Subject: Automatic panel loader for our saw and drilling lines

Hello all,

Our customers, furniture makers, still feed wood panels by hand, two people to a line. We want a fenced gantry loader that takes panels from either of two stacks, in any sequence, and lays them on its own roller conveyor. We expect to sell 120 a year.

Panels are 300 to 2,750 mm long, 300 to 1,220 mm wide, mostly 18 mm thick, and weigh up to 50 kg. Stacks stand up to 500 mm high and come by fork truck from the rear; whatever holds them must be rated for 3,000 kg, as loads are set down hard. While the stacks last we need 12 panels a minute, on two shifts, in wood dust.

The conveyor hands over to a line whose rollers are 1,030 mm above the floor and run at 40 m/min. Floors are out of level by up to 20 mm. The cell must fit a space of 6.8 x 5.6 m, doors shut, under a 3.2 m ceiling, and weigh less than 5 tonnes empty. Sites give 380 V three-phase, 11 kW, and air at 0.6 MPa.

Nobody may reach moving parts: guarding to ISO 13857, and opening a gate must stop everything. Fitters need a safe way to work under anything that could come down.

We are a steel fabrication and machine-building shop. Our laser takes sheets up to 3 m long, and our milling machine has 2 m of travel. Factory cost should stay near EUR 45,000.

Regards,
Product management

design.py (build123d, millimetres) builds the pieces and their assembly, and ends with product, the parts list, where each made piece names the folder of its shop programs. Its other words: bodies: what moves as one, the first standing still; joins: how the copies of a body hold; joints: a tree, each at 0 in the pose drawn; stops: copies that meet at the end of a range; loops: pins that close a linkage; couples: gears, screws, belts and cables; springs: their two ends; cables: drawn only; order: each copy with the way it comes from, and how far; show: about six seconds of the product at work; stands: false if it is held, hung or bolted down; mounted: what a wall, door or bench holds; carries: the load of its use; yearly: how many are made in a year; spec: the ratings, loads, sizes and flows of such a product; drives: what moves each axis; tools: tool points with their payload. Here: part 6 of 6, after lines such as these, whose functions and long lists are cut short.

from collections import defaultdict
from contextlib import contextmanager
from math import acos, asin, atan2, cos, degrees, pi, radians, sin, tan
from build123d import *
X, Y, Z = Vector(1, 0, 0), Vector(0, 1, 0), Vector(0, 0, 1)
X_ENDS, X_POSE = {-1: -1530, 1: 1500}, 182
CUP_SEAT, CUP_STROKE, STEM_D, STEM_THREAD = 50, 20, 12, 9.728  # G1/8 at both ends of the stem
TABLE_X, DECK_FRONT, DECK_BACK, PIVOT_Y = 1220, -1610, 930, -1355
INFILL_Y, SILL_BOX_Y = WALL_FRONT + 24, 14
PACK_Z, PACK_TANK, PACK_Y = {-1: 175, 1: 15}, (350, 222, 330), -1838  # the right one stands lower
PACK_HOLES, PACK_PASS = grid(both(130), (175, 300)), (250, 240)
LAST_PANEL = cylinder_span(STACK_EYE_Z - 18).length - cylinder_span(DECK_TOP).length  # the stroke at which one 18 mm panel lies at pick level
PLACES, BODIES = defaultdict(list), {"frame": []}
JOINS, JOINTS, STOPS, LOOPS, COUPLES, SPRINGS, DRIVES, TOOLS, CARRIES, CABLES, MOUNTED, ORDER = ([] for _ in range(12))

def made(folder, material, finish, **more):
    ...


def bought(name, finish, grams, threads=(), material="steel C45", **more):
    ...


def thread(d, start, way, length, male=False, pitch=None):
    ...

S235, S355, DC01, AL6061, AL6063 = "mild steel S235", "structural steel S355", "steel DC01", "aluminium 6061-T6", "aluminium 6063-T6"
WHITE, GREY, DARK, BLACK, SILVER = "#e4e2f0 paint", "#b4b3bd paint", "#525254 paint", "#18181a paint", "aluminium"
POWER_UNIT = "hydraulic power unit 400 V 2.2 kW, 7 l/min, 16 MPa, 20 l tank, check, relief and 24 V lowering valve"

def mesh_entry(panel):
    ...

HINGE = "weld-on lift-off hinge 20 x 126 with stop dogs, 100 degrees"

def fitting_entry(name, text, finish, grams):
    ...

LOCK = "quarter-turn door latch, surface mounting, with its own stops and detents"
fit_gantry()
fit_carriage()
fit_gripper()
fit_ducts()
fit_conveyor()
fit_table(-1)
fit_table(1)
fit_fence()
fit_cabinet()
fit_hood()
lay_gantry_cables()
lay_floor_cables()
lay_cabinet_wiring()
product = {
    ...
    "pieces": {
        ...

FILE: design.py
        "Cable bush": bought("push-in nylon cable bush for a 12 hole", "black plastic", 1, material="PA6"),
        "Wall top rail": made("wall_top_rail", S235, WHITE),
        "Wall post cap": made("wall_post_cap", S235, WHITE),
        "Corner post cap": made("corner_post_cap", S235, WHITE),
        "Top rail cap": made("top_rail_cap", S235, WHITE),
        "Left infill": made("left_infill", S235, WHITE),
        "Right infill": made("right_infill", S235, WHITE),
        "Side guide": made("side_guide", S235, WHITE),
        "Guide post": made("guide_post", S235, WHITE),
        "Guide tie": made("guide_tie", S235, WHITE),
        "Oil tank": bought(POWER_UNIT, "#48484b paint", 13000, [thread(10, (x, INFILL_Y - PACK_Y, z), -Y, 20) for x, z in PACK_HOLES], S235),
        "Pump motor": bought(POWER_UNIT, "aluminium", 24000, material="aluminium A380"),
        "Valve block": bought(POWER_UNIT, "#48484b paint", 4000),
        "Oil filler": bought(POWER_UNIT, "black plastic", 150, material="PA6"),
        "Left front post": made("left_front_post", S235, DARK),
        "Right front post": made("right_front_post", S235, DARK),
        "Outlet post": made("outlet_post", S235, DARK),
        "Left rear post": made("left_rear_post", S235, DARK),
        "Right rear post": made("right_rear_post", S235, DARK),
        "Latch post": made("latch_post", S235, DARK),
        "Hinge post": made("hinge_post", S235, DARK),
        "Post cap": made("post_cap", S235, DARK),
        "Post shoe": made("post_shoe", S235, DARK),
        "Shoe tongue": made("shoe_tongue", S235, DARK),
        "Front upright": made("front_upright", S235, DARK),
        "Outlet upright": made("outlet_upright", S235, DARK),
        "Side upright": made("side_upright", S235, DARK),
        "Middle upright": made("middle_upright", S235, DARK),
        "Rear upright": made("rear_upright", S235, DARK),
        "Gate upright": made("gate_upright", S235, DARK),
        "Front rail": made("front_rail", S235, DARK),
        "Outlet rail": made("outlet_rail", S235, DARK),
        "Long side rail": made("long_side_rail", S235, DARK),
        "Short side rail": made("short_side_rail", S235, DARK),
        "Rear rail": made("rear_rail", S235, DARK),
        "Narrow rail": made("narrow_rail", S235, DARK),
        "Left gate rail": made("left_gate_rail", S235, DARK),
        "Right gate rail": made("right_gate_rail", S235, DARK),
        "Front mesh": mesh_entry("Front"),
        "Outlet mesh": mesh_entry("Outlet"),
        "Long side mesh": mesh_entry("Long side"),
        "Short side mesh": mesh_entry("Short side"),
        "Rear mesh": mesh_entry("Rear"),
        "Narrow mesh": mesh_entry("Narrow"),
        "Left gate mesh": mesh_entry("Left gate"),
        "Right gate mesh": mesh_entry("Right gate"),
        "Fence spacer": made("fence_spacer", S235, DARK),
        "Hinge pin half": bought(HINGE, DARK, 280, material=S235),
        "Hinge socket half": bought(HINGE, DARK, 210, material=S235),
        "Gate handle": bought("weld-on bow handle 14 x 160", DARK, 300, material=S235),
        "Gate switch": bought("coded magnetic guard lock 24 V, 500 N locked, 50 N latching by a permanent magnet, two channels", "black plastic", 600, material="PBT-GF30"),
        "Gate actuator": bought("coded actuator with armature plate, for the magnetic guard lock", "zinc steel", 330),
        "Gate tab": made("gate_tab", S235, DARK),
        "Stop station": bought("emergency stop station 24 V, two break contacts, IP65", "#c8281e plastic", 190, material="PC-ABS"),
        "Cabinet wrap": made("cabinet_wrap", DC01, WHITE),
        "Cabinet front side": made("cabinet_front_side", DC01, WHITE),
        "Cabinet rear side": made("cabinet_rear_side", DC01, WHITE),
        "Door frame": made("door_frame", DC01, WHITE),
        "Cabinet door": made("cabinet_door", DC01, WHITE),
        "Door rib": made("door_rib", S235, WHITE),
        "Hinge pad": made("hinge_pad", S235, WHITE),
        "Lock pad": made("lock_pad", S235, WHITE),
        "Door seal": bought("self-adhesive closed-cell EPDM foam strip 12 x 6, 5.5 m", "black rubber", 60, material="foam"),
        "Earth stud": bought("earthing weld stud M6 x 14 with a 16 flange", "steel", 6, [thread(6, (0, 0, 0), Z, 14, True)], S235),
        "Ring terminal": bought("ring terminal M6 for 6 mm2 wire", "zinc steel", 2, material="copper"),
        "Plate spacer": made("plate_spacer", S235, WHITE),
        "Back plate": made("back_plate", "galvanised steel DX51D", "zinc steel"),
        "Duct cover": made("duct_cover", S235, WHITE),
        "Duct tab": made("duct_tab", S235, WHITE),
        "X drive": bought("servo drive 400 V 3 kW, 9 A, 27 A peak, with brake output, dynamic braking, safe stop 1 and safe torque off", "dark grey plastic", 2800, material="PC-ABS V0"),
        "Z drive": bought("servo drive 400 V 1.5 kW, 5 A, 15 A peak, with brake output, safe stop 1 and safe torque off", "dark grey plastic", 1900, material="PC-ABS V0"),
        "Inverter": bought("frequency inverter 400 V 1.5 kW with safe torque off", "dark grey plastic", 1400, material="PC-ABS V0"),
        "Braking resistor": bought("braking resistor 50 ohm 300 W in an aluminium case, with thermal switch", "aluminium", 650, material=AL6063),
        "Controller": bought("PLC with motion control and fieldbus, 24 V 12 W", "light grey plastic", 700, material="PC-ABS V0"),
        "Safety controller": bought("safety controller 24 V 5 W, six two-channel inputs, instant and delayed outputs", "#e0b818 plastic", 450, material="PC-ABS V0"),
        "Safety relay": bought("safety relay 24 V 20 A, two force-guided contacts in series, with feedback", "#e0b818 plastic", 380, material="PC-ABS V0"),
        "Output module": bought("PLC output module, eight outputs 24 V 2 A, with a load supply of its own", "light grey plastic", 220, material="PC-ABS V0"),
        "Power supply": bought("power supply 400 V to 24 V, 30 A", "aluminium", 1500, material=AL6063),
        "Drive contactor": bought("contactor 400 V 25 A with mirror contact, 24 V coil", "light grey plastic", 420, material="PA6 V0"),
        "Pump starter": bought("contactor 400 V 9 A with overload relay 5 A, 24 V coil", "light grey plastic", 550, material="PA6 V0"),
        "Breaker block": bought("block of four three-pole circuit breakers 400 V on a busbar, 16, 10, 16 and 6 A", "light grey plastic", 1500, material="PA6 V0"),
        "Mains filter": bought("three-phase mains filter 400 V 32 A", "aluminium", 1300, material=AL6063),
        "Terminal strip": bought("terminal strip, 48 ways, with earth bar", "light grey plastic", 600, material="PA6 V0"),
        "Touch screen": fitting_entry("Touch screen", "touch screen 12 inch, 24 V 15 W", "black plastic", 1600),
        "Stop button": fitting_entry("Stop button", "emergency stop button 24 V, two break contacts", "#c8281e plastic", 110),
        "Isolator": fitting_entry("Isolator", "main isolator switch 400 V 40 A, lockable", "#c8281e plastic", 220),
        "Filter fan": fitting_entry("Filter fan", "filter fan 24 V 12 W, 105 m3/h", "light grey plastic", 750),
        "Outlet filter": fitting_entry("Outlet filter", "outlet filter 204 x 204", "light grey plastic", 300),
        "Upper entry": fitting_entry("Upper entry", "cable entry plate with eight grommets and strain relief", "black plastic", 130),
        "Floor entry": fitting_entry("Floor entry", "cable entry plate with fifteen grommets and strain relief", "black plastic", 220),
        "Air unit": fitting_entry("Air unit", "air service unit G1/4, 0.6 MPa: shut-off valve, filter, regulator and gauge", "light grey plastic", 650),
        "Lock housing": bought(LOCK, "black plastic", 70, material="zinc"),
        "Lock cam": bought(LOCK, "zinc steel", 60),
        "Button screw M6x8": {"bought": "ISO7380 M6x8"},
        "Button screw M6x10": {"bought": "ISO7380 M6x10"},
        "Button screw M6x18": {"bought": "ISO7380 M6x18"},
        "Button screw M6x25": {"bought": "ISO7380 M6x25"},
        "Button screw M8x12": {"bought": "ISO7380 M8x12"},
        "Button screw M8x14": {"bought": "ISO7380 M8x14"},
        "Button screw M8x20": {"bought": "ISO7380 M8x20"},
        "Button screw M8x22": {"bought": "ISO7380 M8x22"},
        "Button screw M8x25": {"bought": "ISO7380 M8x25"},
        "Cap screw M4x8": {"bought": "ISO4762 M4x8"},
        "Cap screw M4x10": {"bought": "ISO4762 M4x10"},
        "Cap screw M4x12": {"bought": "ISO4762 M4x12"},
        "Cap screw M4x18": {"bought": "ISO4762 M4x18"},
        "Cap screw M5x12": {"bought": "ISO4762 M5x12"},
        "Cap screw M6x14": {"bought": "ISO4762 M6x14"},
        "Cap screw M6x16": {"bought": "ISO4762 M6x16"},
        "Cap screw M6x25": {"bought": "ISO4762 M6x25"},
        "Cap screw M6x30": {"bought": "ISO4762 M6x30"},
        "Cap screw M6x45": {"bought": "ISO4762 M6x45"},
        "Cap screw M6x80": {"bought": "ISO4762 M6x80"},
        "Cap screw M8x14": {"bought": "ISO4762 M8x14"},
        "Cap screw M8x20": {"bought": "ISO4762 M8x20"},
        "Cap screw M8x25": {"bought": "ISO4762 M8x25"},
        "Cap screw M8x30": {"bought": "ISO4762 M8x30"},
        "Cap screw M8x40": {"bought": "ISO4762 M8x40"},
        "Cap screw M8x55": {"bought": "ISO4762 M8x55"},
        "Cap screw M8x60": {"bought": "ISO4762 M8x60"},
        "Cap screw M8x130": {"bought": "ISO4762 M8x130"},
        "Cap screw M10x20": {"bought": "ISO4762 M10x20"},
        "Cap screw M10x25": {"bought": "ISO4762 M10x25"},
        "Cap screw M10x30": {"bought": "ISO4762 M10x30"},
        "Cap screw M10x40": {"bought": "ISO4762 M10x40"},
        "Cap screw M10x45": {"bought": "ISO4762 M10x45"},
        "Cap screw M10x100": {"bought": "ISO4762 M10x100"},
        "Cap screw M16x35": {"bought": "ISO4762 M16x35"},
        "Dowel 8x30": {"bought": "ISO2338 8x30"},
        "Dowel 12x36": {"bought": "ISO2338 12x36"},
        "Hex bolt M10x80": {"bought": "ISO4017 M10x80"},
        "Hex bolt M12x40": {"bought": "ISO4017 M12x40"},
        "Hex bolt M12x60": {"bought": "ISO4017 M12x60"},
        "Nut M6": {"bought": "ISO4032 M6"},
        "Nut M8": {"bought": "ISO4032 M8"},
        "Nut M16": {"bought": "ISO4032 M16"},
        "Set screw M6x8": {"bought": "ISO4026 M6x8"},
        "Shoulder screw 12x16": bought("shoulder screw ISO 7379 12 x 16, M10", "blackened steel", 40, [thread(10, (0, 0, 0), -Z, 15, True)], "alloy steel 42CrMo4"),
        "Stud M16x200": {"bought": "ROD M16x200"},
    },

    "bodies": BODIES,
    "joins": JOINS,
    "joints": JOINTS,
    "stops": STOPS,
    "loops": LOOPS,
    "couples": COUPLES,
    "springs": SPRINGS,
    "drives": DRIVES,
    "tools": TOOLS,
    "carries": CARRIES,
    # 380 V, three phases, 32 A: mains > terminal strip > isolator > mains filter > breaker block, and from there
    #   16 A > two drive contactors in series > X drive (9 A, 27 A peak, 24 V brake output; "X power", 4 x 2.5 + 2 x 1 mm2, "X encoder"),
    #          Z drive (5 A, 15 A peak, 24 V brake output; "Z power", 4 x 1.5 + 2 x 1 mm2, "Z encoder"), inverter (4 A; "conveyor"),
    #   10 and 16 A > pump starters (5 A each; "left pump", "right pump"), and 6 A > power supply.
    #   The terminal strip's earth bar goes to a stud on the cabinet and one on its door.
    #   "carriage bus" (2 A) feeds the carriage box (ram switches) and, through the Z chain, the gripper box (two ejectors, the spread motor's logic and encoder).
    # 24 V, 20 A, through the safety relay: the spread motor's power stage and brake ("spread power", 2 x 2.5 mm2, 6 A, 12 A peak), and the output module.
    #   By that module the controller switches the coils of both pump starters and the lowering valves ("left valve", "right valve", 1 A each).
    # The stop button, three stop stations ("left stop", "right stop", "outlet stop") and both guard locks ("left gate", "right gate") go to the
    #   safety controller in two channels; a bus cable gives its state to the controller. A trip is a category 1 stop:
    #   at once the safety relay drops, so that pumps stop, lowering valves shut and the spread motor's brake sets; a cable to each of the X drive,
    #   Z drive and inverter starts its safe stop 1, in which the carriage brakes from 2 m/s in 0.16 s and 160 mm;
    #   after 0.3 s torque is off, both servo brakes set and the drive contactors drop; only then do the guard locks let go. The ejectors stay on.
    #   If the mains fail, the X brake (2500 N at the rack) and the drive's dynamic braking stop the carriage.
    # Air, 0.6 MPa: air unit > both chains > ejectors; each ejector draws on one row of cups, whose last tee is plugged.
    "cables": CABLES,
    "order": ORDER,
    "show": [
        {"move": {"ram": 200, "left lift": LAST_PANEL / 3}, "seconds": 0.6},
        {"move": {"carriage": -TABLE_X - X_POSE, "spread": -170, "left lift": LAST_PANEL}, "seconds": 1.3},
        {"move": {"ram": -CUP_STROKE / 2}, "seconds": 0.5},
        {"move": {"ram": 200}, "seconds": 0.5},
        {"move": {"carriage": -X_POSE, "right lift": LAST_PANEL / 2}, "seconds": 1.2},
        {"move": {"ram": -CUP_STROKE / 2, "right lift": 0.75 * LAST_PANEL}, "seconds": 0.5},
        {"move": {"ram": 200, "conveyor": 400, "right lift": LAST_PANEL}, "seconds": 0.5, "steady": True},
        {"move": {"carriage": TABLE_X - X_POSE, "spread": 0, "conveyor": 1400}, "seconds": 1.2},
    ],
    "stands": False,
    "mounted": MOUNTED,
    "spec": {"grams": 3800000, "volts": 380, "watts": 11000},
}
